We supply drive units to a large machine maker and need a motor for the front end of our 37D gearbox. That customer reviews our supply terms every year, so the motor must stay repeatable over long runs.

We need a 24 V brushed DC motor with a helical pinion and a built-in encoder:

1. Rating at 24 V: about 10,000 rpm unloaded, 0.013 N m running at about 18 W input, and 0.053 N m at stall. It runs both ways. Our drive gives 4 A at most and cuts off a stall.
2. It screws to the gearbox with six M2.5 screws, equally spaced on a 26 mm circle. They enter the motor by up to 3.5 mm. The gearbox has an 8 mm pilot hole, 3.5 mm deep, with a 0.3 mm chamfer at its mouth.
3. The pinion drives a wheel of 25 teeth: module 0.5, 20 degree pressure angle, 15 degree left-hand helix, profile shift -0.2. The ratio is 2.5 to 1. The wheel's teeth lie 5 to 9 mm ahead of the mounting face.
4. The body stays within the gearbox's 37 mm round and within 52 mm behind the mounting face. Mass is under 130 g without leads.
5. The encoder gives 64 counts a turn on two channels, from a 5 V supply of 10 mA at most. Motor current must not upset the count.
6. Leads leave sideways, in line with one mounting screw, and reach 150 mm. They plug onto a single row of six 0.64 mm square pins at 2.54 mm pitch.
7. It works in dry indoor machines. Nothing that turns may be open to touch at the rear.
8. Plastics that hold windings or brushes meet UL 94 V-0.
9. We need 50,000 a year, built from interchangeable pieces without hand fitting.

The maker will be a small-motor firm with moulding, die casting, automatic lathes, presses, gear cutting, grinding, winding, plating and board assembly, and the usual suppliers of magnets, bearings, sintered parts, springs and connectors.

**Design reasoning**

**What the gearbox and the rating ask**

1. **Tooth load.** A 2.5 to 1 ratio against 25 teeth needs a pinion of 10. Its pitch radius is 0.5 × 10 / (2 cos 15°) = 2.59 mm, so stall gives 0.053 / 0.00259 = 20 N along the pitch circle. With the pressure angle and a small margin I take 23 N across the shaft, and 6 N along it in either direction. Stall sets strength; running at 0.013 N m sets wear and heat.

**Getting the torque inside 37 mm and 130 g**

2. **A drawn steel can with two ferrite arcs.** One cup gives the mounting face, pilot, front bearing seat and magnetic return. A tube with two end plates would add a joint between the front bearing and the magnets. The can is 34.5 mm across with a 1.2 mm wall. The magnets are 4.1 mm thick and span 130° each, and the air gap is 0.4 mm.

3. **The wall is thin for the flux.** I estimate 0.135 mWb a pole. Half returns through each side of the can: 0.0675 mWb / (1.2 × 28.4 mm) = 2.0 T, which is saturated. A 2.4 mm wall would just fit the 37 mm round at 36.9 mm, but adds about 30 g and takes the motor to 140 g. I keep 1.2 mm, but the flux must be worked out for a saturated can before release. If it falls short, a 1 mm steel ring over the magnets' 18 mm adds about 16 g and fits at 36.5 mm; the resulting 126 g or so must be weighed against 130 g.

4. **Five slots, five coils.** With three slots torque dips to cos 30° = 87% of its peak in each turn; with five, to cos 18° = 95%. The core is 26 sheets of 0.5 mm electrical steel, 23 mm across. Each coil has 100 turns of 0.15 mm wire, at 6.7 Ω. The 1,000 conductors give 1,000 × 0.135 mWb / 2π = 0.0215 V s/rad. At about 7.5 Ω and 0.1 A the unloaded speed is (24 − 0.75) / 0.0215 = 1,081 rad/s, or 10,300 rpm. At 0.75 A the torque is 0.65 × 0.0215 = 0.014 N m.

**Keeping the brushes timed in both directions**

5. **One notch sets the timing.** Two half-sheared stops in the can locate one edge of each magnet, and a U spring in the opposite gap pushes the magnets against them. The rear plate, which carries the brushes, has a lug in a notch on the stops' side. Its play is 0.1 mm a side at 17 mm radius, or about 0.3°.

6. **Commutator.** Five copper bars are moulded into phenolic, which stands the heat of welding the coil ends. Copper-graphite brushes sit on phosphor-bronze leaves. At 3 A a brush carries 3 / (2 × 2.2) = 0.7 A/mm². A ring varistor on the hooks quenches sparks.

**Carrying an overhung pinion**

7. **The pinion goes on after the can is closed.** Its 6.2 mm teeth cannot pass the 3 mm front bush, so a pinion cut on the shaft would block assembly. It is 42CrMo4, pressed on a ground 2.018 mm h5 nose. With an H7 bore the grip is 0.004 to 0.018 mm, estimated to hold 0.2 N m. A profile shift of +0.2 answers the wheel's −0.2 and keeps the standard 9.06 mm centre distance.

8. **Shaft.** Hardened 420 stainless. At the nose's shoulder, 23 N × 2 mm on 2.018 mm gives 57 MPa in bending. Tripled for the sharp corner it is 171 MPa, still low against this steel's fatigue strength of roughly 500 MPa.

9. **Sintered bronze bushes.** The pinion's middle is 6.3 mm ahead of the front bush's middle, and the bushes are 32.3 mm apart. The front one carries 23 × 38.6 / 32.3 = 27 N at stall and about 7 N running. Running pressure is about 0.5 MPa at 1.3 m/s, or 0.7 MPa·m/s. That suits an oiled bush, good for about 1.8, so ball bearings would gain nothing needed here. Nylon washers take thrust both ways, with 0.2 mm of end play. A fibre slinger throws the rear bush's oil away from the brushes.

**Counting 64 beside brush dust**

10. **Magnetic, not optical.** Brush dust and oil can pass the rear plate and would cloud a slotted disc, and its lamp would take much of the 10 mA. A 32-pole ring gives 16 cycles a turn; two Hall latches give 16 × 4 = 64 edges. They stand 61.875° apart, which is 11 half poles, so the channels are in quadrature. The nominal gap is 0.5 mm.

11. **Board, leads and cover.** The cap base is screwed to the rear plate and carries the board, so lead pull does not load the motor terminals' solder. Its comb grips six 1.4 mm leads in 1.2 mm slots, in line with a mounting hole. Motor current has its own leads; the board's latches and tracks aren't in the model yet, and must keep it off the sensor ground. A snap-on cap covers the turning disc and shaft end.

**Making, at 50,000 a year**

- Can and rear plate: low-carbon steel, pressed and drawn, then bearing and plate seats and the can's pilot cut to size, tapped and zinc plated. Pushed-out collars give the M2.5 holes 1.8 mm of thread, or four pitches.
- Core sheets, commutator bars, terminals and brush leaves: stamped. The core leaves its die locked as one stack.
- Insulators and brush base: moulded in V-0 glass-filled nylon. Cap, cap base and disc hub: moulded nylon. Commutator body: phenolic, moulded round the bars and reamed.
- Encoder board: FR4, etched and loaded.
- Shaft: cut from 3.1 mm wire, knurled for the core, turned, hardened and ground. Spacer: turned brass. Pinion: turned, reamed and hobbed.
- Magnet spring: bent wire.
- Bought: winding wire, magnets, bushes, washers, slinger, varistor, brushes, rivets, screws, connectors, leads and their sleeve, and the encoder ring.

**Assembly and service**

1. Press spacer and core on the shaft. Add the insulators and glue on the commutator.
2. Wind the coils, weld the hooks, solder the varistor, skim the track and balance. Add the slinger.
3. Press and size the front bush in the can. Glue in the magnets, fit the spring and magnetise.
4. Press and size the rear bush in its plate, then fit the brush gear.
5. Gauge rotor and stator, and pick the front thrust washer's thickness. Hold the brushes open with two pins and seat the rotor in the plate. Slide both into the can and stake four tabs.
6. Press on the pinion with the shaft's far end supported.
7. Screw on the cap base, fit the board and leads, and solder the terminals.
8. With the rotor forward, press the disc down to a 1.5 mm gauge on the board. Snap on the cap and test both ways.

The cap comes off for inspection. The staked motor is replaced whole.

**Check against the brief**

1. Rating: to be tested. Speed and running torque agree on paper, but the can is saturated, and 0.053 N m at stall is an estimate. Lowest resistance gives 24 / 6.7 = 3.6 A, inside the drive's 4 A but over the lead contacts' 3 A rating. This stays open: contacts and board connector must be rated for 4 A, or the buyer must say how fast the drive cuts off. Running heat is about 18 − 11 = 7 W in an unvented can; its temperature rise is untested, and must be worked out for a duty still to be asked of the buyer.
2. Mounting: met on paper. The magnets start at 4 mm, 0.5 mm behind the longest screw. The pilot is 7.93 ± 0.01 mm across and 3 mm high. A full 8 mm would leave no room in the 8 mm hole and could keep the motor from seating, since pressing in the bush can swell the pilot's 0.48 mm wall by up to the 0.03 mm grip. The largest pilot then reaches 7.97 mm and still enters. The smallest lets the pinion sit 0.04 mm off centre, which can take 2 × 0.04 × 0.377 = 0.03 mm of backlash, all that the pinion's teeth are thinned by. The wheel's own backlash must be asked of the buyer, or the pinion's teeth thinned further; fit and mesh are then to be tested.
3. Pinion: met, with teeth from 5 to 9 mm ahead of the face.
4. Size and mass: met at 34.5 mm, 46.1 mm and about 110 g.
5. Encoder: 64 counts met on paper. Supply current and immunity to motor noise are to be tested.
6. Leads: met, at about 170 mm to the back of the socket.
7. Environment: met for dry indoor use. Touch: met, as the cap's one opening is 2.9 mm high. The cap is a guard, not a seal.
8. V-0: specified for the insulators and brush base; their rating at 0.8 mm wall, and that of the commutator's phenolic, are to be confirmed.
9. Build: stops, gauges and graded washers are to spare hand fitting, but the washers' grades must still be worked out from the tolerances; output rate and repeatability over long runs are to be tested.

Brush life is the other weak spot: leaf force is estimated at 0.19 N new, and half that after 1.2 mm of wear. The hours needed are a question for the buyer, and must be proved by running.

design.py (build123d, millimetres) builds the pieces and their assembly, and ends with product, the parts list, where each made piece names the folder of its shop programs. Its other words: bodies: what moves as one, the first standing still; joins: how the copies of a body hold; joints: a tree, each at 0 in the pose drawn; flexible: thin and springy; cables: drawn only; order: each copy with the way it comes from, and how far; show: about six seconds of the product at work; stands: false if it is held, hung or bolted down; mounted: what a wall, door or bench holds; set: formed after fitting; part_of: the larger machine; in_place: wound, tied or threaded where it sits; yearly: how many are made in a year; spec: the ratings, loads, sizes and flows of such a product; aside: pushed off its place meanwhile; drives: what moves each axis; tolerances: datums, sizes and fits that matter, by piece. Part 1 of 2:

FILE: design.py
"""24 V brushed DC motor with a helical pinion and a 64-count Hall encoder.

Motor coordinates: z runs along the shaft from the mounting face to the rear, and +x is the side where the leads leave.
"""

from math import acos, asin, atan, cos, degrees, pi, radians, sin, tan

from build123d import *


LEAD_IN, EDGE_BREAK, ROOT_RADIUS, DRAFT = 0.3, 0.2, 0.3, 1
SLIP_PLAY = 0.1  # a side, where a moulding or a pressing slips into place

# Can
CAN_R, CAN_LENGTH, CAN_WALL = 17.25, 30.7, 1.2
CAN_BORE_R = CAN_R - CAN_WALL
CAN_EDGE, DRAW_RADIUS = 1, 0.3
DISH_R, DISH_DEPTH = 11, 0.1  # the middle of the face is set back, so that the gearbox seats on the ring
BOSS_R, BOSS_HEIGHT, BOSS_TOLERANCE = 3.965, 3, 0.01  # the pilot, over its zinc: it still enters the gearbox's 8 mm hole when the bush has swelled it
MOUNT_CIRCLE, MOUNT_HOLES, MOUNT_THREAD, MOUNT_PITCH = 26, 6, 2.5, 0.45  # 37D gearbox face: 6 x M2.5 on 26
COLLAR_D, COLLAR_HEIGHT = 3.4, 0.6  # pushed out of each hole's own metal, for four pitches of thread
DENT_R, DENT_DEPTH, DENT_Z = 1, 0.6, 2.5
DENT_ANGLES = (38, -38, 142, -142)  # stops for the magnets' ends
STOP_SPAN, STOP_LENGTH, STOP_DEPTH = 7, 8, 0.7  # a half-sheared stop for one edge of each magnet
FLANGE_SEAT_D = 8.7  # spot face for the front bush's flange
TAB_WIDTH, TABS, TAB_ANGLE = 2, 4, 45
TAB_SECTION = ((0, 0), (1.6, 1.1), (2.1, 0.4), (1.5, 0))  # inward and back from the tab's root
SEAT_R, SEAT_Z = 16.35, 28.4  # the rear plate's seat
KEY_WIDTH, KEY_REACH, KEY_ANGLE = 2.5, 17.1, 90  # the notch that clocks the brushes to the magnets' stops

# Field: the magnets begin 0.5 behind the tip of the longest mounting screw
MAGNET_R, MAGNET_SPAN, MAGNET_Z, MAGNET_LENGTH, GLUE_GAP = 11.9, 130, 4, 18, 0.05
SPRING_WIRE, SPRING_LEG, SPRING_PRELOAD = 1, 17, 8
SPRING_ORBIT = CAN_BORE_R - SPRING_WIRE / 2
SPRING_ANGLE = radians(90 - MAGNET_SPAN / 2) - asin(SPRING_WIRE / 2 / SPRING_ORBIT)
SPRING_R, SPRING_OFFSET = SPRING_ORBIT * sin(SPRING_ANGLE), SPRING_ORBIT * cos(SPRING_ANGLE)

# Shaft and bearings
BORE, RUNNING_PLAY = 3, 0.03  # the bushes' bores are sized last, in their seats
JOURNAL_D = BORE - RUNNING_PLAY
WIRE_D, KNURL_GRIP = 3.1, 0.06  # core and spacer are bored to the wire's size, and grip on the crests that the knurl raises
NOSE_D, NOSE_LENGTH, NOSE_GRIP = 2, 4, 0.018  # ground to h5, for a press fit in the pinion's H7 bore
SHAFT_FRONT, SHAFT_REAR = -9, 43
KNURL_FRONT, KNURL_REAR = 2.4, 18.5
BUSH_D, BUSH_LENGTH, BUSH_GRIP = 7, 4, 0.03
BUSH_FLANGE_D, BUSH_FLANGE_T = 8.5, 0.6  # each bush is pressed home to its flange
BUSH_SEAT, FRONT_FLANGE_Z = BUSH_D - BUSH_GRIP, BUSH_LENGTH - BOSS_HEIGHT
WASHER_D, WASHER_BORE, WASHER_T = 5.5, 3.1, 0.5
SLINGER_D, SLINGER_T, SLINGER_GRIP = 8, 0.3, 0.05  # wider than bush and track, it throws the rear bush's oil off behind the brush base
END_PLAY = 0.2  # rotor and stator are gauged before closing, and the front washer's thickness is picked to suit
SLEEVE_R = 2.6  # spacer and the commutator's hub
SPACER_Z = FRONT_FLANGE_Z + BUSH_FLANGE_T + END_PLAY / 2 + WASHER_T

# Pinion: right-handed helical teeth, for the 37D gearbox's first wheel (25 teeth, shifted as far the other way).
# With this shift the hob leaves the working flanks whole: the contact ratio is 1.15 across the teeth, and 0.6 more along them
MODULE, TEETH, PRESSURE_ANGLE, HELIX, BACKLASH = 0.5, 10, 20, 15, 0.03
PROFILE_SHIFT = 0.2
PINION_D, PINION_EDGE = 6.2, 0.3

# Armature
POLES, ROTOR_R, CORE_Z, LAMINATIONS, LAMINATION_T = 5, 11.5, 5.5, 26, 0.5
POLE_PITCH, CORE_LENGTH = 360 / POLES, LAMINATIONS * LAMINATION_T
TOOTH_WIDTH, TOOTH_LENGTH, YOKE_R = 3, 9.7, 4.2
SLOT_OPENING, SLOT_LIP, SLOT_CORNER = 2.2, 10.7, 0.3
INTERLOCK_D, INTERLOCK_R, INTERLOCK_HEIGHT, INTERLOCK_GRIP = 1, 8.5, 0.25, 0.02
LINER, LINER_DEPTH, LINER_R, SKIRT_HEIGHT, GUARD_HEIGHT = 0.8, 2.4, 11.2, 1.6, 1.6
LUG_WIDTH, LUG_LENGTH = 1, 1.4
COIL_R, COIL_STEP, COIL_WIDTH, COIL_HEIGHT, COIL_SPAN, COIL_OVERRUN = 5.8, 1.7, 1.6, 2.6, 2, 8
LAYER_SPLIT, COIL_REACH, COIL_EDGE, COIL_WIRE = 7.3, 9.7, 0.6, 0.18

# Commutator: five copper bars, moulded into a phenolic sleeve
TRACK_R, SEGMENT_T, SEGMENT_SPAN, SEGMENT_BEND, UNDERCUT = 3.5, 0.5, 62, 0.4, 0.35
BARREL_R = TRACK_R - UNDERCUT
HOOK_Z, HOOK_WIDTH, HOOK_LENGTH, HOOK_SLIT, HOOK_LEAN = 22.7, 1.2, 0.9, 0.4, 30
TRACK_LENGTH, PRONG_LENGTH, ANCHOR_LENGTH = 4.5, 1.3, 0.2
FLANGE_R, FLANGE_T, FLANGE_AHEAD = 4.7, 1.2, 0.5
VARISTOR_D, VARISTOR_BORE, VARISTOR_T = 11.4, 7.2, 0.8
COMMUTATOR_END, REAM_STOCK = 28.4, 0.1

# Rear plate and brush gear
PLATE_T, PLATE_PLAY, NECK_BORE_R, NECK_RADIUS = 1, 0.05, 3.3, 1.3
PLATE_BACK = SEAT_Z + PLATE_T
REAR_BUSH_Z = COMMUTATOR_END + SLINGER_T + WASHER_T + END_PLAY / 2
NECK_END = REAR_BUSH_Z + BUSH_LENGTH
HOLDER_R, HOLDER_T, HOLDER_RIM, HOLDER_HOLE = 15.8, 0.9, 3, 9
PEG_D, PEG_X, PEG_HOLE, PEG_HEAD_D, PEG_HEAD_T = 2, 12, 2.2, 3.2, 0.6
GROMMET_D, GROMMET_HOLE, GROMMET_HEIGHT, POST_WALL, POST_HEIGHT = 4, 4.4, 1.5, 1, 1.6
TERMINAL_Y, TERMINAL_T, BLADE_WIDTH, HEAD_WIDTH, TERMINAL_END = 12, 0.5, 2, 3.2, 38.2
BLADE_GRIP, STAKE_DEPTH, STAKE_LENGTH = 0.04, 0.4, 0.5
BRUSH_Z = SEAT_Z - HOLDER_T - HEAD_WIDTH / 2
RIVET_D, RIVET_X, RIVET_HEAD_D, RIVET_HEAD_T = 1, (2.6, 5), 1.75, 0.6
LEAF_T, LEAF_WIDTH, LEAF_TIP_WIDTH, LEAF_BEND, LEAF_ROOT, LEAF_X, LEAF_TIP = 0.12, 3, 2.2, 0.6, 1.1, 7, -2.8
LEAF_PRELOAD = 12  # degrees: 0.19 N on a new brush, and half of that after 1.2 of wear
SPREADER_D, SPREADER_AT, BRUSH_OPENING = 2, (LEAF_X, -2.2), 0.7  # ways for two pins that hold the brushes open while the rotor goes in
LEAF_Y = TERMINAL_Y - TERMINAL_T / 2 - LEAF_T
BRUSH_WIDTH, BRUSH_HEIGHT, TAIL_WIDTH, TAIL_HEIGHT, TAIL_LENGTH = 2, 2.2, 1.4, 1.2, 1
CLAW_LENGTH, CLAW_WIDTH, CLAW_SLIT, CLAW_GRIP = 1.1, 0.9, 0.2, 0.1

# Cap and its base
CAP_R, CAP_Z, BODY_LENGTH, CAP_WALL, CAP_EDGE = 17, 32.9, 46.1, 1.1, 1.6
CAP_ROOF = 1.4
LATCH_ANGLES = (48, -48, 180)
RECESS_WIDTH, RECESS_DEPTH = 9.3, 1.1
LATCH_WIDTH, LATCH_TOP, WINDOW_WIDTH, WINDOW_TOP = 8, 37, 2.8, 34.8
BARB_WIDTH, BARB_HEIGHT, BARB_LAND, BARB_BACK, BARB_PRELOAD = 2.5, 0.5, 0.3, 0.3, 0.1
EXIT_WIDTH, EXIT_TOP = 13.4, 35.8
BASE_WALL, TERMINAL_WAY, NECK_PLAY = 1, 3, 0.05
COMB_X, COMB_T, COMB_HEIGHT, COMB_SLOT = 13.3, 1.4, 1.9, 1.2
PILLAR_D, PILLAR_R, PILLAR_ANGLES, PILLAR_PIN = 2.6, 12.2, (55, -55, 180), 1.4
PIN_HEAD_D, PIN_HEAD_T = 2.4, 0.6  # the pillars' pins are heat-staked over the board
SCREW_D, SCREW_LENGTH, SCREW_HOLE, SCREW_BOSS_D, SCREW_R, SCREW_ANGLE = 2, 4, 2.4, 4.4, 8.5, 120  # two hold the base to the rear plate
SCREW_HEAD_D, SCREW_HEAD_T, SCREW_RECESS = 4, 1.6, (2, 0.5, 1)  # ISO 7045

# Encoder
BOARD_R, BOARD_Z, BOARD_T, BOARD_HOLE = 14, 35.4, 1.6, 6
PILLAR_HOLE, PIN_HOLE, TERMINAL_SLOT = 1.6, 0.8, (2.6, 1.1)
LEADS, LEAD_D, PLUG_PITCH, PLUG_PIN, PLUG_PIN_X = 6, 1.4, 2, 0.5, 9
PLUG_WIDTH, PLUG_T, PLUG_BACK, PLUG_FRONT, PLUG_DEPTH, PIN_PROUD = 12.6, 3.2, 7.8, 13, 2, 0.8
LEAD_Z = BOARD_Z - PLUG_T / 2
DISC_POLES, SENSOR_R, SENSOR_HEIGHT, SENSOR_GAP = 32, 7.8, 1.1, 0.5  # about 11 mT at the sensors, which latch at 3.4 at most
DISC_R, DISC_BORE_R, DISC_T, DISC_Z = 10, 5.5, 2.5, BOARD_Z + BOARD_T + SENSOR_HEIGHT + SENSOR_GAP
HUB_R, HUB_WALL, HUB_LENGTH, HUB_GRIP, HUB_BORE_TOLERANCE, SPIGOT_LENGTH = 9, 1, 4.4, 0.1, 0.035, 1.5
HUB_Z = SHAFT_REAR - HUB_LENGTH
HUB_SEAT = DISC_Z + DISC_T - HUB_Z
SENSOR_SPREAD = 11 * 180 / DISC_POLES  # an odd number of half poles: the channels lie 90 degrees apart

# Socket: one row at 2.54 mm pitch, for 0.64 mm square header pins
SOCKET_PITCH, SOCKET_LENGTH, SOCKET_NOSE, SOCKET_MOUTH = 2.54, 14, 0.8, 1
CAVITY, CONTACT, CONTACT_T = 1.8, 1.7, 0.15
PORT_Y, PORT_WIDTH, PORT_LENGTH, TONGUE_LENGTH, TONGUE_SLIT, TONGUE_BARB = 4.3, 1.6, 1.5, 4.5, 0.2, 0.4
CRIMP_Y, CRIMP_LENGTH = 10, 3
SHRINK_D, SHRINK_WALL, SHRINK_LENGTH = 4.8, 0.3, 12

EXIT_ANGLE = 44
MOTOR = Pos(0, 0, CAN_R) * Rot(-90, 0, 0) * Rot(0, 0, -EXIT_ANGLE)
SHRINK = Pos(49.5, 93.2, SHRINK_D / 2) * Rot(0, 0, 27) * Rot(0, 90, 0)
SOCKET = Pos(63.5, 4.1, SOCKET_PITCH / 2) * Rot(0, 0, -8)

FROM_BASE = (Align.CENTER, Align.CENTER, Align.MIN)
FROM_TOP = (Align.CENTER, Align.CENTER, Align.MAX)
OUTWARD = (Align.MIN, Align.CENTER)


def polar(radius, angle):
    return radius * cos(radians(angle)), radius * sin(radians(angle))


def turned(angles):
    return Locations(*[Rot(0, 0, angle) for angle in angles])


def level(z):
    return Plane.XY.offset(z)


def ring(outer_r, inner_r, height):
    with BuildPart() as part:
        with BuildSketch():
            Circle(outer_r)
            Circle(inner_r, mode=Mode.SUBTRACT)
        extrude(amount=height)
    return part.part


def circles(part, z, *radii):
    """The round edges of these radii at height z."""
    rounds = part.edges().filter_by(GeomType.CIRCLE).filter_by_position(Axis.Z, z - 0.001, z + 0.001)
    return rounds.filter_by(lambda edge: any(abs(edge.radius - radius) < 0.001 for radius in radii))


def sector(radius, span):
    """A wedge about +x that covers the given radius."""
    with BuildSketch() as sketch:
        Polygon((0, 0), *[polar(2 * radius, span * k / 2) for k in (-1, 0, 1)], align=None)
    return sketch.sketch


# ---------------------------------------------------------------- stator


def can_form(inset, neck_end, rim):
    """What the can's outer skin (inset 0) or inner skin (inset CAN_WALL) encloses."""
    with BuildPart() as form:
        with BuildSketch(Plane.XZ) as section:
            root, edge = (BOSS_R - inset, inset + DISH_DEPTH), (CAN_R - inset, inset)
            Polygon((0, neck_end), (BOSS_R - inset, neck_end), root, (DISH_R - DISH_DEPTH, inset + DISH_DEPTH), (DISH_R, inset), edge,
                    (CAN_R - inset, rim), (0, rim), align=None)
            fillet(section.vertices().sort_by_distance(edge)[0], DRAW_RADIUS if inset else CAN_EDGE)
            fillet(section.vertices().sort_by_distance(root)[0], DRAW_RADIUS + inset)
        revolve(axis=Axis.Z)
        with Locations(*[(*polar(CAN_R - DENT_DEPTH + DENT_R, angle), DENT_Z) for angle in DENT_ANGLES]):
            add(dent_punch(DENT_R + inset), mode=Mode.SUBTRACT)
        if inset:
            with PolarLocations(MOUNT_CIRCLE / 2, MOUNT_HOLES):
                Cylinder(COLLAR_D / 2, CAN_WALL + COLLAR_HEIGHT, align=FROM_BASE, mode=Mode.SUBTRACT)
    return form.part


def at_stops(inner_r, outer_r):
    """A piece of ring beside each magnet's edge, in the gap on the key's side."""
    with BuildPart() as pads:
        with BuildSketch(level(MAGNET_Z + MAGNET_LENGTH / 2)):
            with turned([KEY_ANGLE + side * (90 - MAGNET_SPAN / 2 - STOP_SPAN / 2) for side in (-1, 1)]):
                add(sector(CAN_R, STOP_SPAN))
            Circle(outer_r, mode=Mode.INTERSECT)
            Circle(inner_r, mode=Mode.SUBTRACT)
        extrude(amount=STOP_LENGTH / 2, both=True)
    return pads.part


def dent_punch(radius):
    with BuildPart() as punch:
        Cylinder(radius, 2 * DENT_Z, align=FROM_TOP)
        Sphere(radius, arc_size1=0, align=FROM_BASE)
    return punch.part


def staked_tab():
    """One of the rim's tabs, leaning in over the rear plate."""
    with BuildPart() as tab:
        with BuildSketch(Plane.XZ):
            Polygon(*[(CAN_R - inward, PLATE_BACK + back) for inward, back in TAB_SECTION], align=None)
        revolve(axis=Axis.Z)
        with Locations((CAN_R, 0, PLATE_BACK)):
            Box(CAN_R, TAB_WIDTH, CAN_LENGTH, mode=Mode.INTERSECT)
    return tab.part


def make_can(staked=True):
    with BuildPart() as can:
        add(can_form(0, -BOSS_HEIGHT, CAN_LENGTH))
        add(can_form(CAN_WALL, -BOSS_HEIGHT, CAN_LENGTH), mode=Mode.SUBTRACT)
        # Seats for the bush and the rear plate; the neck is reamed to size, not ironed
        Cylinder(BUSH_SEAT / 2, 4 * BOSS_HEIGHT, mode=Mode.SUBTRACT)
        with Locations((0, 0, FRONT_FLANGE_Z)):
            Cylinder(FLANGE_SEAT_D / 2, CAN_WALL, align=FROM_BASE, mode=Mode.SUBTRACT)
        with Locations((0, 0, SEAT_Z)):
            Cylinder(SEAT_R, CAN_LENGTH, align=FROM_BASE, mode=Mode.SUBTRACT)
        with PolarLocations(MOUNT_CIRCLE / 2, MOUNT_HOLES):
            Cylinder(MOUNT_THREAD / 2, CAN_WALL + COLLAR_HEIGHT, align=FROM_BASE, mode=Mode.SUBTRACT)
        with BuildSketch(level(SEAT_Z)):
            with PolarLocations(CAN_R, 1, KEY_ANGLE):
                Rectangle(4 * CAN_WALL, KEY_WIDTH)
        extrude(amount=CAN_LENGTH, mode=Mode.SUBTRACT)
        if staked:
            # The magnets' stops, half-sheared from outside, and the rim's tabs
            add(at_stops(CAN_BORE_R - STOP_DEPTH, CAN_R - STOP_DEPTH))
            add(at_stops(CAN_R - STOP_DEPTH, CAN_R + STOP_DEPTH), mode=Mode.SUBTRACT)
            with BuildSketch(level(PLATE_BACK)):
                with PolarLocations(CAN_R, TABS, TAB_ANGLE):
                    Rectangle(4 * CAN_WALL, TAB_WIDTH)
            extrude(amount=CAN_LENGTH, mode=Mode.SUBTRACT)
            with PolarLocations(0, TABS, TAB_ANGLE):
                add(staked_tab())
    return can.part


def make_bush():
    with BuildPart() as bush:
        add(ring(BUSH_D / 2, BORE / 2, BUSH_LENGTH))
        with Locations((0, 0, BUSH_LENGTH)):
            add(ring(BUSH_FLANGE_D / 2, BORE / 2, BUSH_FLANGE_T))
        chamfer(circles(bush, 0, BUSH_D / 2, BORE / 2) + circles(bush, BUSH_LENGTH + BUSH_FLANGE_T, BORE / 2), EDGE_BREAK)
    return bush.part


def make_magnet():
    with BuildPart() as magnet:
        with BuildSketch():
            Circle(CAN_BORE_R - GLUE_GAP)
            Circle(MAGNET_R, mode=Mode.SUBTRACT)
            add(sector(CAN_R, MAGNET_SPAN), mode=Mode.INTERSECT)
        extrude(amount=MAGNET_LENGTH)
    return magnet.part


def make_magnet_spring():
    """A U of wire that wedges the magnets against their stops and the can; it lies on the can's face, and ends short of the brush base."""
    with BuildPart() as spring:
        with BuildLine(Plane.XZ) as path:
            Line((SPRING_R, -SPRING_LEG), (SPRING_R, 0))
            CenterArc((0, 0), SPRING_R, 0, 180)
            Line((-SPRING_R, 0), (-SPRING_R, -SPRING_LEG))
        with BuildSketch(level(-SPRING_LEG)):
            with Locations((SPRING_R, 0)):
                Circle(SPRING_WIRE / 2)
        sweep(path=path.wire())
    return spring.part


# ---------------------------------------------------------------- rotor


def shaft_profile():
    """Radius and z along the shaft: the pinion's nose, the front journal, the core's knurl with its lead-ins, and the rear journal."""
    nose_r, journal_r, knurl_r, shoulder = (NOSE_D + NOSE_GRIP) / 2, JOURNAL_D / 2, (WIRE_D + KNURL_GRIP) / 2, SHAFT_FRONT + NOSE_LENGTH
    return [(0, SHAFT_FRONT), (nose_r - LEAD_IN / 2, SHAFT_FRONT), (nose_r, SHAFT_FRONT + LEAD_IN), (nose_r, shoulder),
            (journal_r - LEAD_IN / 2, shoulder), (journal_r, shoulder + LEAD_IN),
            (journal_r, KNURL_FRONT), (knurl_r, KNURL_FRONT + LEAD_IN), (knurl_r, KNURL_REAR - LEAD_IN), (journal_r, KNURL_REAR),
            (journal_r, SHAFT_REAR - LEAD_IN), (journal_r - LEAD_IN / 2, SHAFT_REAR), (0, SHAFT_REAR)]


def make_shaft():
    with BuildPart() as shaft:
        with BuildSketch(Plane.XZ):
            Polygon(*shaft_profile(), align=None)
        revolve(axis=Axis.Z)
    return shaft.part


def make_pinion():
    pitch_r = MODULE * TEETH / 2 / cos(radians(HELIX))
    pressure = atan(tan(radians(PRESSURE_ANGLE)) / cos(radians(HELIX)))
    base_r, root_r, tip_r = pitch_r * cos(pressure), pitch_r - (1.25 - PROFILE_SHIFT) * MODULE, PINION_D / 2
    at_pitch = (pi / 2 + 2 * PROFILE_SHIFT * tan(radians(PRESSURE_ANGLE))) / TEETH - BACKLASH / 2 / pitch_r

    def half_tooth(radius):
        roll = acos(base_r / radius)
        return degrees(at_pitch + tan(pressure) - pressure - tan(roll) + roll)

    flank = [base_r + (tip_r - base_r) * k / 4 for k in range(5)]
    foot, step = half_tooth(base_r), 360 / TEETH
    with BuildSketch() as section:
        with BuildLine():
            for middle in [k * step for k in range(TEETH)]:
                for side in (-1, 1):
                    Line(polar(root_r, middle + side * foot), polar(base_r, middle + side * foot))
                    Spline(*[polar(r, middle + side * half_tooth(r)) for r in flank])
                CenterArc((0, 0), tip_r, middle - half_tooth(tip_r), 2 * half_tooth(tip_r))
                CenterArc((0, 0), root_r, middle + foot, step - 2 * foot)
        make_face()
    twist = degrees(NOSE_LENGTH * tan(radians(HELIX)) / pitch_r)
    with BuildPart() as pinion:
        add(Solid.extrude_linear_with_rotation(section.face(), (0, 0, 0), (0, 0, NOSE_LENGTH), twist))
        with Locations((0, 0, NOSE_LENGTH)):
            CounterSinkHole(NOSE_D / 2, NOSE_D / 2 + EDGE_BREAK, counter_sink_angle=90)
        # The teeth's front ends lead into mesh
        with BuildSketch(Plane.XZ):
            Polygon((tip_r - 2 * PINION_EDGE, -PINION_EDGE), (tip_r + PINION_EDGE, -PINION_EDGE), (tip_r + PINION_EDGE, 2 * PINION_EDGE), align=None)
        revolve(axis=Axis.Z, mode=Mode.SUBTRACT)
    return pinion.part


def make_spacer():
    with BuildPart() as spacer:
        add(ring(SLEEVE_R, WIRE_D / 2, CORE_Z - SPACER_Z))
        chamfer(spacer.edges().group_by(Axis.Z)[-1], EDGE_BREAK)
    return spacer.part


def make_thrust_washer():
    return ring(WASHER_D / 2, WASHER_BORE / 2, WASHER_T)


def make_oil_slinger():
    return ring(SLINGER_D / 2, (JOURNAL_D - SLINGER_GRIP) / 2, SLINGER_T)


def slot_corners():
    """A winding slot about +x, from its floor round to its opening."""
    lean = radians(POLE_PITCH / 2)
    floor = (YOKE_R, YOKE_R * tan(lean) - TOOTH_WIDTH / 2 / cos(lean))
    shoe = (TOOTH_LENGTH * cos(lean) + TOOTH_WIDTH / 2 * sin(lean), TOOTH_LENGTH * sin(lean) - TOOTH_WIDTH / 2 * cos(lean))
    upper = [floor, shoe, (SLOT_LIP, SLOT_OPENING / 2), (ROTOR_R + 1, SLOT_OPENING / 2)]
    return [(x, -y) for x, y in upper] + upper[::-1]


def slot(inset=0.0):
    with BuildSketch() as sketch:
        Polygon(*slot_corners(), align=None)
        if inset:
            offset(amount=-inset, kind=Kind.INTERSECTION)
        fillet(sketch.vertices().filter_by_position(Axis.X, 0, TOOTH_LENGTH), SLOT_CORNER)
    return sketch.sketch


def make_lamination():
    with BuildPart() as lamination:
        with BuildSketch():
            Circle(ROTOR_R)
            Circle(WIRE_D / 2, mode=Mode.SUBTRACT)
            with PolarLocations(0, POLES):
                add(slot(), mode=Mode.SUBTRACT)
        extrude(amount=LAMINATION_T)
        # A half-shear on each tooth, tight in the next sheet's pit, locks the stack together in the die
        with PolarLocations(INTERLOCK_R, POLES, POLE_PITCH / 2):
            Cylinder((INTERLOCK_D + INTERLOCK_GRIP) / 2, LAMINATION_T + INTERLOCK_HEIGHT, align=FROM_BASE)
            Cylinder(INTERLOCK_D / 2, INTERLOCK_HEIGHT, align=FROM_BASE, mode=Mode.SUBTRACT)
    return lamination.part


def make_core_insulator():
    """A star that covers one end of the core, with liners that key into the slots and guards that keep the coils in."""
    hub_r = SLEEVE_R + SLIP_PLAY
    with BuildPart() as insulator:
        add(ring(LINER_R, hub_r, LINER))
        with BuildSketch():
            with PolarLocations(0, POLES):
                add(slot(SLIP_PLAY))
            Circle(LINER_R, mode=Mode.INTERSECT)
        extrude(amount=-LINER_DEPTH)
        with Locations((0, 0, LINER)):
            add(ring(hub_r + LINER, hub_r, SKIRT_HEIGHT))
            add(ring(LINER_R, LINER_R - LINER, GUARD_HEIGHT))
        fillet(circles(insulator, LINER, hub_r + LINER, LINER_R - LINER), ROOT_RADIUS)
        # The notch clocks the commutator to the slots
        with Locations((hub_r, 0, LINER + SKIRT_HEIGHT)):
            Box(3 * LINER, LUG_WIDTH + 2 * SLIP_PLAY, LUG_LENGTH, align=FROM_TOP, mode=Mode.SUBTRACT)
        with BuildSketch():
            with PolarLocations(0, POLES):
                add(slot(SLIP_PLAY + LINER))
            with PolarLocations(LINER_R, POLES):
                Rectangle(2 * (LINER_R - COIL_REACH), SLOT_OPENING + LINER)
            with PolarLocations(INTERLOCK_R, POLES, POLE_PITCH / 2):
                Circle(INTERLOCK_D / 2 + SLIP_PLAY)
        extrude(amount=LINER + LINER_DEPTH, both=True, mode=Mode.SUBTRACT)
    return insulator.part


def coil_radius(angle):
    """The end turns wind outward, so that the five coils nest."""
    return COIL_R + COIL_STEP * angle / POLE_PITCH


def make_coil():
    """100 turns over two teeth: up the bottom of one slot and down the top of the next but one."""
    span = COIL_SPAN * POLE_PITCH
    angles = [-COIL_OVERRUN + (span + 2 * COIL_OVERRUN) * k / 8 for k in range(9)]
    with BuildSketch() as end_turn:
        with BuildLine(mode=Mode.PRIVATE) as spiral:
            Spline(*[polar(coil_radius(angle), angle) for angle in angles])
        SlotArc(spiral.wire(), COIL_WIDTH)
    with BuildPart() as coil:
        extrude(level(-LINER - COIL_HEIGHT) * end_turn.sketch, CORE_LENGTH + 2 * (LINER + COIL_HEIGHT), dir=(0, 0, 1))
        fillet(coil.edges().group_by(Axis.Z)[0] + coil.edges().group_by(Axis.Z)[-1], COIL_EDGE)
        with Locations((0, 0, CORE_LENGTH / 2)):
            Cylinder(ROTOR_R, CORE_LENGTH + 2 * LINER, mode=Mode.SUBTRACT)
        for angle, inner, outer in ((0, 0, LAYER_SPLIT), (span, LAYER_SPLIT + COIL_WIRE, COIL_REACH)):
            with BuildSketch(level(-LINER)):
                with PolarLocations(inner, 1, angle):
                    Rectangle(outer - inner, ROTOR_R, align=OUTWARD)
                add(slot(SLIP_PLAY + LINER), rotation=angle, mode=Mode.INTERSECT)
            extrude(amount=CORE_LENGTH + 2 * LINER)
    return coil.part


def make_commutator_sleeve(reamed=True):
    """Moulded round the five open segments; z = 0 is the root of their hooks. Its flange closes over their prongs, and its barrel round their anchors."""
    nose, front, end = CORE_Z + CORE_LENGTH - HOOK_Z, -FLANGE_AHEAD - FLANGE_T, COMMUTATOR_END - HOOK_Z
    bore, slope = BORE / 2, tan(radians(DRAFT))
    cored = [(bore - REAM_STOCK, end), (bore - REAM_STOCK - (end + FLANGE_AHEAD) * slope, -FLANGE_AHEAD), (bore - REAM_STOCK, nose)]
    with BuildPart() as sleeve:
        with BuildSketch(Plane.XZ):
            Polygon((SLEEVE_R - (front - nose) * slope, nose), (SLEEVE_R, front), (FLANGE_R, front), (FLANGE_R, -FLANGE_AHEAD), (TRACK_R, -FLANGE_AHEAD),
                    (TRACK_R, 0), (BARREL_R, 0), (BARREL_R - end * slope, end), *cored, align=None)
        revolve(axis=Axis.Z)
        fillet(circles(sleeve, front, SLEEVE_R), ROOT_RADIUS)
        with Locations((0, 0, nose)):
            Cone(bore + EDGE_BREAK, 0, bore + EDGE_BREAK, align=FROM_BASE, mode=Mode.SUBTRACT)
            if reamed:
                Cylinder(bore, end - nose, align=FROM_BASE, mode=Mode.SUBTRACT)
        with Locations((SLEEVE_R, 0, front)):
            Box(2 * LINER, LUG_WIDTH, LUG_LENGTH, align=FROM_TOP)
        with PolarLocations(0, POLES, POLE_PITCH / 2):
            add(make_segment(closed=False), mode=Mode.SUBTRACT)
    return sleeve.part


def make_segment(closed=True):
    """A bar with a hook between two prongs at its front, and an anchor that turns in under its rear end.
    The open hook leans back over the track, away from the winding; an electrode closes it against the bar, on the wire."""
    middle, open_r, open_angle = TRACK_R - SEGMENT_T / 2, SEGMENT_BEND + SEGMENT_T / 2, 90 + HOOK_LEAN
    closed_r = (COIL_WIRE + SEGMENT_T) / 2
    hook_r, hook_angle = (closed_r, 180) if closed else (open_r, open_angle)
    with BuildPart() as segment:
        with BuildSketch():
            Circle(TRACK_R)
            Circle(TRACK_R - SEGMENT_T, mode=Mode.SUBTRACT)
            add(sector(TRACK_R, SEGMENT_SPAN), mode=Mode.INTERSECT)
        extrude(amount=TRACK_LENGTH)
        with BuildSketch():
            add(segment.faces().sort_by(Axis.Z)[0])
            Rectangle(2 * TRACK_R, HOOK_WIDTH + 2 * HOOK_SLIT, align=OUTWARD, mode=Mode.SUBTRACT)
        extrude(amount=PRONG_LENGTH, dir=(0, 0, -1))
        with BuildPart():
            with BuildSketch(Plane.XZ):
                with BuildLine():
                    eye = JernArc((middle, 0), (0, -1), hook_r, hook_angle)
                    PolarLine(eye @ 1, HOOK_LENGTH + pi * closed_r - eye.length, direction=eye % 1)
                    heel = JernArc((middle, TRACK_LENGTH), (0, 1), open_r, open_angle)
                    PolarLine(heel @ 1, ANCHOR_LENGTH, direction=heel % 1)
                trace(line_width=SEGMENT_T)
            revolve(axis=Axis.Z)
            with Locations((TRACK_R, 0)):
                Box(2 * TRACK_R, HOOK_WIDTH, 4 * TRACK_LENGTH, mode=Mode.INTERSECT)
    return segment.part


def make_varistor():
    return ring(VARISTOR_D / 2, VARISTOR_BORE / 2, VARISTOR_T)


# ---------------------------------------------------------------- rear plate and brush gear


def plate_form(inset, reach, neck_end):
    """What lies ahead of the rear plate's front face (inset 0) or back face (inset PLATE_T)."""
    with BuildPart() as form:
        with BuildSketch(Plane.XZ) as section:
            Polygon((0, -reach), (reach, -reach), (reach, inset), (NECK_BORE_R + inset, inset), (NECK_BORE_R + inset, neck_end), (0, neck_end), align=None)
            fillet(section.vertices().sort_by_distance((NECK_BORE_R + inset, inset))[0], NECK_RADIUS + PLATE_T - inset)
        revolve(axis=Axis.Z)
    return form.part


def plate_outline():
    with BuildSketch() as outline:
        Circle(SEAT_R - PLATE_PLAY)
        with PolarLocations(0, 1, KEY_ANGLE):
            Rectangle(KEY_REACH, KEY_WIDTH - 2 * SLIP_PLAY, align=OUTWARD)
    return outline.sketch


def plate_holes():
    """Diameter and place of the holes for grommets, pegs and spreading pins."""
    holes = ((GROMMET_HOLE, (0, TERMINAL_Y)), (PEG_HOLE, (PEG_X, 0)), (SPREADER_D, SPREADER_AT))
    return [(diameter, (side * x, side * y)) for diameter, (x, y) in holes for side in (-1, 1)]


def at_screws():
    return PolarLocations(SCREW_R, 2, SCREW_ANGLE)


def make_rear_plate():
    height = NECK_END - SEAT_Z
    with BuildPart() as plate:
        with BuildSketch():
            add(plate_outline())
            Circle(BUSH_SEAT / 2, mode=Mode.SUBTRACT)
            for diameter, place in plate_holes():
                with Locations(place):
                    Circle(diameter / 2, mode=Mode.SUBTRACT)
            with at_screws():
                Circle(SCREW_D / 2, mode=Mode.SUBTRACT)
        extrude(amount=height)
        add(plate_form(PLATE_T, 2 * CAN_R, height), mode=Mode.INTERSECT)
        add(plate_form(0, 2 * CAN_R, height), mode=Mode.SUBTRACT)
    return plate.part


def make_brush_base(staked=True):
    """z = 0 lies on the rear plate; grommets and pegs pass through it."""
    with BuildPart() as base:
        with Locations((0, 0, -HOLDER_T)):
            add(ring(HOLDER_R, HOLDER_HOLE / 2, HOLDER_T))
        with Locations((0, 0, -HOLDER_RIM)):
            add(ring(HOLDER_R, HOLDER_R - HOLDER_T, HOLDER_RIM))
        chamfer(circles(base, -HOLDER_RIM, HOLDER_R), LEAD_IN)
        fillet(circles(base, -HOLDER_T, HOLDER_R - HOLDER_T), ROOT_RADIUS)
        with at_screws():
            Cylinder(SCREW_HOLE / 2, HOLDER_T, align=FROM_TOP, mode=Mode.SUBTRACT)
        with PolarLocations(0, 2):
            with Locations((0, TERMINAL_Y)):
                Cylinder(GROMMET_D / 2, GROMMET_HEIGHT, align=FROM_BASE)
            with Locations((-POST_WALL / 2, TERMINAL_Y)):
                Box(BLADE_WIDTH + POST_WALL, TERMINAL_T + 2 * POST_WALL, HOLDER_T + POST_HEIGHT, align=FROM_TOP)
            with Locations((0, TERMINAL_Y)):
                Box(BLADE_WIDTH, TERMINAL_T - BLADE_GRIP, 2 * HOLDER_RIM, mode=Mode.SUBTRACT)
            with Locations(SPREADER_AT):
                Cylinder(SPREADER_D / 2, HOLDER_T, align=FROM_TOP, mode=Mode.SUBTRACT)
            with Locations((PEG_X, 0)):
                Cylinder(PEG_D / 2, PLATE_T + (0 if staked else PEG_HEAD_T * (PEG_HEAD_D / PEG_D) ** 2), align=FROM_BASE)
            if staked:
                with Locations((PEG_X, 0, PLATE_T)):
                    Cylinder(PEG_HEAD_D / 2, PEG_HEAD_T, align=FROM_BASE)
    return base.part


def terminal_corners():
    """The flat terminal, about the brush's centre line: a head for the leaf, and a pointed blade toward +y."""
    half, end = BLADE_WIDTH / 2, TERMINAL_END - BRUSH_Z
    return [(-half, -HEAD_WIDTH / 2), (LEAF_X, -HEAD_WIDTH / 2), (LEAF_X, HEAD_WIDTH / 2), (half, HEAD_WIDTH / 2),
            (half, end - half), (half / 2, end), (-half / 2, end), (-half, end - half)]


def make_terminal(staked=True):
    with BuildPart() as terminal:
        with BuildSketch() as flat:
            Polygon(*terminal_corners(), align=None)
            fillet(flat.vertices(), TERMINAL_T / 2)
            with Locations(*[(x, 0) for x in RIVET_X]):
                Circle(RIVET_D / 2, mode=Mode.SUBTRACT)
            if staked:
                # A chisel turns a lug out of each edge, down onto the grommet
                for side in (-1, 1):
                    with Locations((side * BLADE_WIDTH / 2, SEAT_Z + GROMMET_HEIGHT - BRUSH_Z)):
                        Polygon(*[(0, 0), (side * STAKE_DEPTH, 0), (0, STAKE_LENGTH)][::side], align=None)
                        Polygon(*[(0, STAKE_LENGTH), (0, 2 * STAKE_LENGTH), (-side * STAKE_DEPTH, STAKE_LENGTH)][::side], align=None, mode=Mode.SUBTRACT)
        extrude(amount=TERMINAL_T)
    return terminal.part


def claw_window():
    """An H that leaves two claws, a little closer than the brush's tail: pushed through, it bends them back and they bite."""
    tip, edge = TAIL_WIDTH / 2 - CLAW_GRIP, CLAW_WIDTH / 2
    side = [(tip + CLAW_LENGTH, edge + CLAW_SLIT), (tip + CLAW_LENGTH, edge), (tip, edge)]
    half = [(x, -y) for x, y in side] + side[::-1]
    return half + [(-x, -y) for x, y in half]


def make_brush_leaf():
    with BuildPart() as leaf:
        with BuildSketch() as section:
            Polygon((LEAF_ROOT, LEAF_Y), (LEAF_X, LEAF_Y), (LEAF_X, LEAF_TIP), (LEAF_X + LEAF_T, LEAF_TIP),
                    (LEAF_X + LEAF_T, LEAF_Y + LEAF_T), (LEAF_ROOT, LEAF_Y + LEAF_T), align=None)
            for skin in (0, LEAF_T):
                fillet(section.vertices().sort_by_distance((LEAF_X + skin, LEAF_Y + skin))[0], LEAF_BEND + skin)
        extrude(amount=LEAF_WIDTH / 2, both=True)
        with BuildSketch(Plane.XZ.offset(-LEAF_Y)):
            with Locations(*[(x, 0) for x in RIVET_X]):
                Circle(RIVET_D / 2)
        extrude(amount=-LEAF_T, mode=Mode.SUBTRACT)
        with BuildSketch(Plane.YZ.offset(LEAF_X)):
            Polygon(*claw_window(), align=None)
            # The arm tapers, and so swings clear of the base and the varistor
            for side in (-1, 1):
                Polygon(*[(LEAF_TIP, side * LEAF_TIP_WIDTH / 2), (LEAF_Y - LEAF_BEND, side * LEAF_WIDTH / 2), (LEAF_TIP, side * LEAF_WIDTH / 2)][::side], align=None)
        extrude(amount=LEAF_T, mode=Mode.SUBTRACT)
    return leaf.part


def make_rivet():
    with BuildPart() as rivet:
        grip = TERMINAL_T + LEAF_T
        with BuildSketch(Plane.XZ):
            with Locations((0, -grip / 2)):
                Ellipse(RIVET_HEAD_D / 2, grip / 2 + RIVET_HEAD_T)
            with Locations((RIVET_D / 2, 0)):
                Rectangle(RIVET_D, grip, align=(Align.MIN, Align.MAX), mode=Mode.SUBTRACT)
            split(bisect_by=Plane.YZ)
        revolve(axis=Axis.Z)
    return rivet.part


def make_brush():
    with BuildPart() as brush:
        with BuildSketch():
            Rectangle(LEAF_X, BRUSH_WIDTH, align=OUTWARD)
            Circle(TRACK_R, mode=Mode.SUBTRACT)
        extrude(amount=BRUSH_HEIGHT / 2, both=True)
        with BuildSketch(Plane.YZ.offset(LEAF_X)):
            Rectangle(TAIL_WIDTH, TAIL_HEIGHT)
        extrude(amount=TAIL_LENGTH)
    return brush.part


# ---------------------------------------------------------------- encoder


def drafted(radius, height, edge=0.0, draft=DRAFT):
    """A round that narrows upward."""
    with BuildPart() as part:
        Cone(radius, radius - height * tan(radians(draft)), height, align=FROM_BASE)
        if edge:
            fillet(part.edges().sort_by(Axis.Z)[-1], edge)
    return part.part


def at_latches(width, bottom, top, draft=DRAFT, inner=BOARD_R - 1):
    """A block across the wall at each latch; a positive draft narrows it upward."""
    with BuildPart() as blocks:
        with BuildSketch(level(bottom)):
            with turned(LATCH_ANGLES):
                with Locations((inner, 0)):
                    Rectangle(CAP_R + 1 - inner, width, align=OUTWARD)
        extrude(amount=top - bottom, taper=draft)
    return blocks.part


def cap_form(inset):
    """What the cap's outer skin (inset 0) or inner skin (inset CAP_WALL) encloses, from its rim up."""
    height = BODY_LENGTH - CAP_Z - (CAP_ROOF if inset else 0)
    with BuildPart() as form:
        add(drafted(CAP_R - inset, height, CAP_EDGE - inset))
        add(at_latches(RECESS_WIDTH + 2 * inset, 0, height + 1, -DRAFT, BOARD_R - 2), mode=Mode.SUBTRACT)
        add(drafted(CAP_R - RECESS_DEPTH - inset, height, CAP_EDGE - inset))
    return form.part


def lead_exit():
    with BuildPart() as notch:
        with BuildSketch():
            with Locations((PLUG_FRONT, 0)):
                Rectangle(CAP_R, EXIT_WIDTH, align=OUTWARD)
        extrude(amount=EXIT_TOP - CAP_Z, taper=DRAFT)
    return notch.part


def barb_corners():
    """The ramp leads in with 15 N. The sloping back is drawn into the window's edge, so that the sprung tabs pull the cap onto its seat and centre it;
    it lets go at 70 N. The cap's wall and the tabs both give."""
    floor, edge = CAP_R - RECESS_DEPTH, WINDOW_TOP - CAP_Z
    top = edge + (SLIP_PLAY + edge * tan(radians(DRAFT))) * BARB_BACK / BARB_HEIGHT + BARB_PRELOAD
    crest = [(floor + BARB_HEIGHT, top - BARB_BACK - BARB_LAND), (floor + BARB_HEIGHT, top - BARB_BACK)]
    return [(floor - CAP_WALL / 2, 0), (floor, 0), *crest, (floor, top), (floor - CAP_WALL / 2, top)]


def make_cap():
    with BuildPart() as cap:
        add(cap_form(0))
        add(cap_form(CAP_WALL), mode=Mode.SUBTRACT)
        add(lead_exit(), mode=Mode.SUBTRACT)
        for angle in LATCH_ANGLES:
            with BuildSketch(Plane.XZ.rotated((0, 0, angle))):
                Polygon(*barb_corners(), align=None)
            extrude(amount=BARB_WIDTH / 2, both=True)
    return cap.part


def latch_windows():
    return at_latches(WINDOW_WIDTH, 0, WINDOW_TOP - CAN_LENGTH, inner=CAP_R - RECESS_DEPTH - ROOT_RADIUS)


def make_cap_base(staked=True):
    """z = 0 lies on the can's rim. It is screwed to the rear plate, and carries cap, board and leads, so that the terminals' solder carries none."""
    seam, top, board_top = CAP_Z - CAN_LENGTH, LATCH_TOP - CAN_LENGTH, BOARD_Z + BOARD_T - CAN_LENGTH
    inner_r, neck_r = CAP_R - RECESS_DEPTH + SLIP_PLAY, NECK_BORE_R + PLATE_T + NECK_PLAY
    with BuildPart() as base:
        # Three latch tabs, on a rim and a floor
        with BuildSketch(Plane.XZ):
            lean = (top - seam) * tan(radians(DRAFT))
            Polygon((inner_r, seam), (CAP_R, seam), (CAP_R - lean, top), (inner_r + LEAD_IN, top), (inner_r + lean, top - 2 * LEAD_IN), align=None)
        revolve(axis=Axis.Z)
        add(at_latches(LATCH_WIDTH, seam, top), mode=Mode.INTERSECT)
        add(ring(CAP_R, inner_r, seam))
        add(ring(CAP_R, neck_r, BASE_WALL))
        # Hub that centres it on the rear bearing's neck, and pillars for the board
        add(ring(neck_r + BASE_WALL, neck_r, seam))
        chamfer(circles(base, 0, neck_r), LEAD_IN)
        with Locations(*[(*polar(PILLAR_R, angle), BASE_WALL) for angle in PILLAR_ANGLES]):
            add(drafted(PILLAR_D / 2, BOARD_Z - CAN_LENGTH - BASE_WALL))
            Cylinder(PILLAR_PIN / 2, board_top - BASE_WALL + (0 if staked else PIN_HEAD_T * (PIN_HEAD_D / PILLAR_PIN) ** 2), align=FROM_BASE)
        if staked:
            with Locations(*[(*polar(PILLAR_R, angle), board_top) for angle in PILLAR_ANGLES]):
                Cylinder(PIN_HEAD_D / 2, PIN_HEAD_T, align=FROM_BASE)
        fillet(circles(base, BASE_WALL, neck_r + BASE_WALL, inner_r, PILLAR_D / 2), ROOT_RADIUS)
        add(latch_windows(), mode=Mode.SUBTRACT)
        # A comb that grips the leads and backs their connector
        tooth = PLUG_PITCH - COMB_SLOT
        with BuildSketch():
            with Locations((COMB_X, 0)):
                Rectangle(CAP_R, LEADS * PLUG_PITCH + tooth, align=OUTWARD)
            Circle(CAP_R, mode=Mode.INTERSECT)
        extrude(amount=seam)
        with Locations((COMB_X + COMB_T / 2, 0, seam)):
            with GridLocations(0, PLUG_PITCH, 1, LEADS + 1):
                Box(COMB_T, tooth, COMB_HEIGHT, align=FROM_BASE)
        chamfer(base.edges(Select.LAST).group_by(Axis.Z)[-1].filter_by(Axis.X), EDGE_BREAK)
        # Key for the can's notch, and ways for the terminals
        with BuildSketch():
            Circle(CAP_R)
            Circle(inner_r, mode=Mode.SUBTRACT)
            with PolarLocations(CAP_R, 1, KEY_ANGLE):
                Rectangle(4 * BASE_WALL, KEY_WIDTH - 2 * SLIP_PLAY, mode=Mode.INTERSECT)
        extrude(amount=PLATE_BACK + SLIP_PLAY - CAN_LENGTH)
        with PolarLocations(TERMINAL_Y, 2, 90):
            Cylinder(TERMINAL_WAY / 2, BASE_WALL, align=FROM_BASE, mode=Mode.SUBTRACT)
        # Bosses that stand on the rear plate under the screws
        with at_screws():
            Cylinder(SCREW_BOSS_D / 2, CAN_LENGTH - PLATE_BACK, align=FROM_TOP)
            Cylinder(SCREW_HOLE / 2, SCREW_LENGTH, mode=Mode.SUBTRACT)
    return base.part


def make_base_screw():
    with BuildPart() as screw:
        Cylinder(SCREW_HEAD_D / 2, SCREW_HEAD_T, align=FROM_BASE)
        fillet(screw.edges().sort_by(Axis.Z)[-1], SCREW_HEAD_T / 2)
        Cylinder(SCREW_D / 2, SCREW_LENGTH, align=FROM_TOP)
        chamfer(screw.edges().sort_by(Axis.Z)[0], EDGE_BREAK)
        with Locations((0, 0, SCREW_HEAD_T)):
            for angle in (0, 90):
                Box(*SCREW_RECESS, rotation=(0, 0, angle), align=FROM_TOP, mode=Mode.SUBTRACT)
    return screw.part


def board_holes():
    """Diameter and place of the holes for the pillars' and the connector's pins."""
    return ([(PILLAR_HOLE, polar(PILLAR_R, angle)) for angle in PILLAR_ANGLES]
            + [(PIN_HOLE, (PLUG_PIN_X, lead_offset(k, PLUG_PITCH))) for k in range(LEADS)])


def lead_offset(k, pitch):
    return (k - (LEADS - 1) / 2) * pitch


def make_encoder_board():
    with BuildPart() as board:
        with BuildSketch():
            Circle(BOARD_R)
            Circle(BOARD_HOLE / 2, mode=Mode.SUBTRACT)
            for diameter, place in board_holes():
                with Locations(place):
                    Circle(diameter / 2, mode=Mode.SUBTRACT)
            with GridLocations(0, 2 * TERMINAL_Y, 1, 2):
                SlotOverall(*TERMINAL_SLOT, mode=Mode.SUBTRACT)
        extrude(amount=BOARD_T)
    return board.part


def make_board_connector():
    """A side-entry board-in connector of 2 mm pitch; z = 0 lies against the board."""
    with BuildPart() as plug:
        with BuildSketch():
            with Locations((PLUG_BACK, 0)):
                Rectangle(PLUG_FRONT - PLUG_BACK, PLUG_WIDTH, align=OUTWARD)
        extrude(amount=-PLUG_T)
        with BuildSketch(Plane.YZ.offset(PLUG_FRONT)):
            with Locations((0, -PLUG_T / 2)):
                with GridLocations(PLUG_PITCH, 0, LEADS, 1):
                    Circle(LEAD_D / 2 + SLIP_PLAY)
        extrude(amount=-PLUG_DEPTH, mode=Mode.SUBTRACT)
        with Locations((PLUG_PIN_X, 0)):
            with GridLocations(0, PLUG_PITCH, 1, LEADS):
                Box(PLUG_PIN, PLUG_PIN, BOARD_T + PIN_PROUD, align=FROM_BASE)
    return plug.part


def make_disc_hub():
    """Pressed on until the magnet meets a gauge that lies on the board, which sets the sensors' gap; the magnet sits round the spigot, against the flange."""
    bore, spigot = (JOURNAL_D - HUB_GRIP) / 2, DISC_BORE_R - SLIP_PLAY
    with BuildPart() as hub:
        add(ring(bore + HUB_WALL, bore, HUB_LENGTH))
        chamfer(circles(hub, 0, bore), LEAD_IN)
        with Locations((0, 0, HUB_SEAT)):
            add(ring(HUB_R, bore, HUB_WALL))
        with Locations((0, 0, HUB_SEAT - SPIGOT_LENGTH)):
            add(ring(spigot, spigot - HUB_WALL, SPIGOT_LENGTH))
        fillet(circles(hub, HUB_SEAT, bore + HUB_WALL, spigot - HUB_WALL), ROOT_RADIUS)
        chamfer(circles(hub, HUB_SEAT - SPIGOT_LENGTH, spigot), EDGE_BREAK)
    return hub.part


def make_encoder_magnet():
    return ring(DISC_R, DISC_BORE_R, DISC_T)


# ---------------------------------------------------------------- harness


def make_lead_sleeve():
    return ring(SHRINK_D / 2, SHRINK_D / 2 - SHRINK_WALL, SHRINK_LENGTH)


def make_socket_housing():
    """y = 0 is the mating face; the leads enter at the far end."""
    roof, catch = SOCKET_PITCH / 2, PORT_Y + PORT_LENGTH
    with BuildPart() as housing:
        Box(LEADS * SOCKET_PITCH, SOCKET_LENGTH, SOCKET_PITCH, align=(Align.CENTER, Align.MIN, Align.CENTER))
        with BuildSketch(Plane.XZ.offset(-SOCKET_NOSE)):
            with GridLocations(SOCKET_PITCH, 0, LEADS, 1):
                Rectangle(CAVITY, CAVITY)
        extrude(amount=-SOCKET_LENGTH, mode=Mode.SUBTRACT)
        with BuildSketch(Plane.XZ.offset(-SOCKET_NOSE)):
            with GridLocations(SOCKET_PITCH, 0, LEADS, 1):
                Rectangle(SOCKET_MOUTH, SOCKET_MOUTH)
        extrude(amount=SOCKET_NOSE, taper=-20, mode=Mode.SUBTRACT)
        # A port over each contact, and behind it a tongue that latches the contact in
        with BuildSketch(level(CAVITY / 2)):
            with GridLocations(SOCKET_PITCH, 0, LEADS, 1):
                with Locations((0, PORT_Y)):
                    Rectangle(PORT_WIDTH, PORT_LENGTH + TONGUE_LENGTH, align=(Align.CENTER, Align.MIN))
                with Locations((0, catch)):
                    Rectangle(PORT_WIDTH - 2 * TONGUE_SLIT, TONGUE_LENGTH, align=(Align.CENTER, Align.MIN), mode=Mode.SUBTRACT)
        extrude(amount=roof, mode=Mode.SUBTRACT)
        for k in range(LEADS):
            with BuildSketch(Plane.YZ.offset(lead_offset(k, SOCKET_PITCH))):
                Polygon((catch, CAVITY / 2), (catch, CONTACT / 2 - TONGUE_BARB), (catch + PORT_LENGTH, CAVITY / 2), align=None)
            extrude(amount=PORT_WIDTH / 2 - TONGUE_SLIT, both=True)
    return housing.part


def make_socket_contact():
    """A spring box for the pin, an open channel, and the barrel that is crimped on the lead."""
    box_end = PORT_Y + PORT_LENGTH - (CAVITY - CONTACT) / 2
    with BuildPart() as contact:
        with BuildSketch(Plane.XZ.offset(-SOCKET_NOSE)):
            Rectangle(CONTACT, CONTACT)
            Rectangle(CONTACT - 2 * CONTACT_T, CONTACT - 2 * CONTACT_T, mode=Mode.SUBTRACT)
        extrude(amount=SOCKET_NOSE - CRIMP_Y)
        with Locations((0, box_end, 0)):
            Box(CONTACT, CRIMP_Y, CONTACT, align=(Align.CENTER, Align.MIN, Align.MIN), mode=Mode.SUBTRACT)
        with BuildSketch(Plane.XZ.offset(-CRIMP_Y)):
            RectangleRounded(CONTACT, CONTACT, CONTACT / 3)
            Circle(LEAD_D / 2, mode=Mode.SUBTRACT)
        extrude(amount=-CRIMP_LENGTH)
    return contact.part


def along(z, angle=0):
    return MOTOR * Pos(0, 0, z) * Rot(0, 0, angle)


def point(place, x, y, z):
    return [round(v, 3) for v in (place * Pos(x, y, z)).position]


def way(place, x, y, z):
    return [round(v, 4) for v in (place * Pos(x, y, z)).position - place.position]

# Each lead: its colour, its place round the sleeve, and how it lies before and after the sleeve.
LEAD_ROUTES = [
    ("#c0352b plastic", 120, [(15.4, 34.0, 35.0), (20.4, 40.6, 33.0), (24.5, 55.9, 25.7), (27.5, 71.7, 18.6), (33.8, 82.0, 10.1)],
     [(62.8, 95.9, 2.0), (64.6, 86.2, 1.6), (65.5, 68.0, 1.0), (67.2, 46.9, 0.8), (69.4, 33.5, 1.2)]),
    ("black plastic", 60, [(15.5, 34.5, 33.3), (20.0, 41.3, 31.1), (23.4, 57.6, 24.3), (26.2, 74.3, 16.9), (33.2, 83.4, 8.2)],
     [(61.3, 96.5, 0.7), (62.8, 84.8, 1.8), (63.5, 67.0, 1.0), (66.0, 45.7, 1.4), (68.0, 32.4, 1.5)]),
    ("#1c5c48 plastic", 0, [(15.8, 34.8, 31.6), (20.5, 40.6, 29.8), (23.4, 57.6, 21.1), (26.9, 73.0, 16.1), (33.8, 82.2, 7.2)],
     [(60.4, 95.2, 0.8), (60.6, 83.6, 1.4), (62.0, 66.1, 0.8), (64.7, 45.7, 0.8), (66.7, 32.5, 0.8)]),
    ("#2f459c plastic", 180, [(16.5, 34.3, 30.2), (21.6, 38.7, 30.7), (27.0, 51.3, 24.0), (30.1, 67.0, 17.2), (36.3, 77.7, 11.5)],
     [(63.1, 95.4, 3.5), (64.7, 84.9, 3.0), (64.9, 65.8, 2.6), (65.1, 43.7, 2.6), (65.9, 30.7, 1.8)]),
    ("#dcbc32 plastic", 240, [(17.2, 35.3, 29.1), (19.5, 41.9, 29.1), (23.6, 56.6, 23.3), (28.3, 70.5, 17.7), (34.3, 80.7, 8.2)],
     [(61.4, 94.1, 3.6), (62.4, 81.4, 4.6), (63.1, 64.8, 2.5), (63.8, 43.3, 2.3), (64.0, 29.6, 1.9)]),
    ("white plastic", 300, [(17.7, 34.6, 27.3), (21.3, 38.9, 29.2), (24.9, 55.2, 22.3), (28.6, 69.7, 16.5), (35.0, 79.7, 6.9)],
     [(60.9, 94.0, 2.2), (60.4, 80.5, 4.0), (60.6, 65.4, 1.1), (62.5, 44.1, 0.9), (62.8, 29.9, 1.1)]),
]


def lead(k):
    """From the board's connector, out of the cap and through the sleeve to its contact in the socket."""
    finish, angle, before, after = LEAD_ROUTES[k]
    start = [(point(MOTOR, x, lead_offset(k, PLUG_PITCH), LEAD_Z), way(MOTOR, 1, 0, 0)) for x in (PLUG_FRONT - PLUG_DEPTH, CAP_R)]
    sleeve = [(point(SHRINK, *polar(LEAD_D, angle), side * SHRINK_LENGTH / 2), way(SHRINK, 0, 0, 1)) for side in (-1, 1)]
    end = [(point(SOCKET, -lead_offset(k, SOCKET_PITCH), y, 0), heading) for y, heading in ((SOCKET_LENGTH, None), (CRIMP_Y, way(SOCKET, 0, -1, 0)))]
    stops = start + [(p, None) for p in before] + sleeve + [(p, None) for p in after] + end
    places = [Vector(*p) for p, _ in stops]
    legs = [(b - a).normalized() for a, b in zip(places, places[1:])]
    return {"d": LEAD_D, "finish": finish,
            "through": [["stator", list(p), heading or list((legs[i - 1] + legs[i]).normalized())] for i, (p, heading) in enumerate(stops)]}


def coil_tail(k, tooth):
    """One end of coil k, from its rear end turn into the hook over one of its two teeth, where it is welded."""
    angle, side = (tooth + 0.5) * POLE_PITCH, 1 - 2 * tooth
    hook = along(0, k * POLE_PITCH + angle)
    start = point(hook, *polar(coil_radius(angle + side * 30), side * 30), CORE_Z + CORE_LENGTH + LINER + COIL_HEIGHT)
    return {"d": COIL_WIRE, "finish": "copper", "through": [
        ["rotor", start, way(hook, -0.7, 0, 0.7)],
        *[["rotor", point(hook, *polar(TRACK_R + COIL_WIRE / 2, side * a), HOOK_Z), way(hook, *polar(1, side * (a - 90)), 0)] for a in (12, 0)]]}


if __name__ == "__main__":
    bush, magnet, washer, screw = make_bush(), make_magnet(), make_thrust_washer(), make_base_screw()
    lamination, insulator, coil, segment = make_lamination(), make_core_insulator(), make_coil(), make_segment()
    terminal, leaf, rivet, brush, contact = make_terminal(), make_brush_leaf(), make_rivet(), make_brush(), make_socket_contact()
    sides, poles = (0, 180), [k * POLE_PITCH for k in range(POLES)]
    spring_z = CAN_WALL + SPRING_WIRE / 2 + SPRING_R
    on_terminal = Pos(0, TERMINAL_Y + TERMINAL_T / 2, 0)
    assembly = Compound(children=[
        MOTOR * make_can(),  # Can-1
        *[along(z) * bush for z in (-BOSS_HEIGHT, REAR_BUSH_Z)],  # Bush
        *[along(MAGNET_Z, a) * magnet for a in sides],  # Magnet
        along(spring_z) * Pos(*polar(-SPRING_OFFSET, KEY_ANGLE), 0) * Rot(180, 0, 0) * make_magnet_spring(),  # Magnet spring-1
        MOTOR * make_shaft(),  # Shaft-1
        along(SHAFT_FRONT) * make_pinion(),  # Pinion-1
        along(SPACER_Z) * make_spacer(),  # Spacer-1
        *[along(z) * washer for z in (SPACER_Z - WASHER_T, COMMUTATOR_END + SLINGER_T)],  # Thrust washer
        along(COMMUTATOR_END) * make_oil_slinger(),  # Oil slinger-1
        *[along(CORE_Z + k * LAMINATION_T) * lamination for k in range(LAMINATIONS)],  # Lamination
        along(CORE_Z) * Rot(180, 0, 0) * insulator,  # Core insulator-1
        along(CORE_Z + CORE_LENGTH) * insulator,  # Core insulator-2
        *[along(CORE_Z, a) * coil for a in poles],  # Coil
        along(HOOK_Z) * make_commutator_sleeve(),  # Commutator sleeve-1
        *[along(HOOK_Z, a + POLE_PITCH / 2) * segment for a in poles],  # Segment
        along(HOOK_Z + HOOK_LENGTH) * make_varistor(),  # Varistor-1
        along(SEAT_Z) * make_rear_plate(),  # Rear plate-1
        along(SEAT_Z) * make_brush_base(),  # Brush base-1
        *[along(BRUSH_Z, a) * on_terminal * Rot(90, 0, 0) * terminal for a in sides],  # Terminal
        *[along(BRUSH_Z, a) * leaf for a in sides],  # Brush leaf
        *[along(BRUSH_Z, a) * Pos(x, 0, 0) * on_terminal * Rot(-90, 0, 0) * rivet for a in sides for x in RIVET_X],  # Rivet
        *[along(BRUSH_Z, a) * brush for a in sides],  # Brush
        along(CAN_LENGTH) * make_cap_base(),  # Cap base-1
        *[along(CAN_LENGTH + BASE_WALL, SCREW_ANGLE + a) * Pos(SCREW_R, 0, 0) * screw for a in sides],  # Base screw
        along(BOARD_Z) * make_encoder_board(),  # Encoder board-1
        along(BOARD_Z) * make_board_connector(),  # Board connector-1
        along(HUB_Z) * make_disc_hub(),  # Disc hub-1
        along(DISC_Z) * make_encoder_magnet(),  # Encoder magnet-1
        along(CAP_Z) * make_cap(),  # Cap-1
        SHRINK * Pos(0, 0, -SHRINK_LENGTH / 2) * make_lead_sleeve(),  # Lead sleeve-1
        SOCKET * make_socket_housing(),  # Socket housing-1
        *[SOCKET * Pos(-lead_offset(k, SOCKET_PITCH), 0, 0) * contact for k in range(LEADS)],  # Socket contact
    ])


def copies(name, count):
    return [f"{name}-{k + 1}" for k in range(count)]


def put(names, source=None, travel=0):
    return {"put": names, "from": source, "travel": travel} if source else {"put": names}
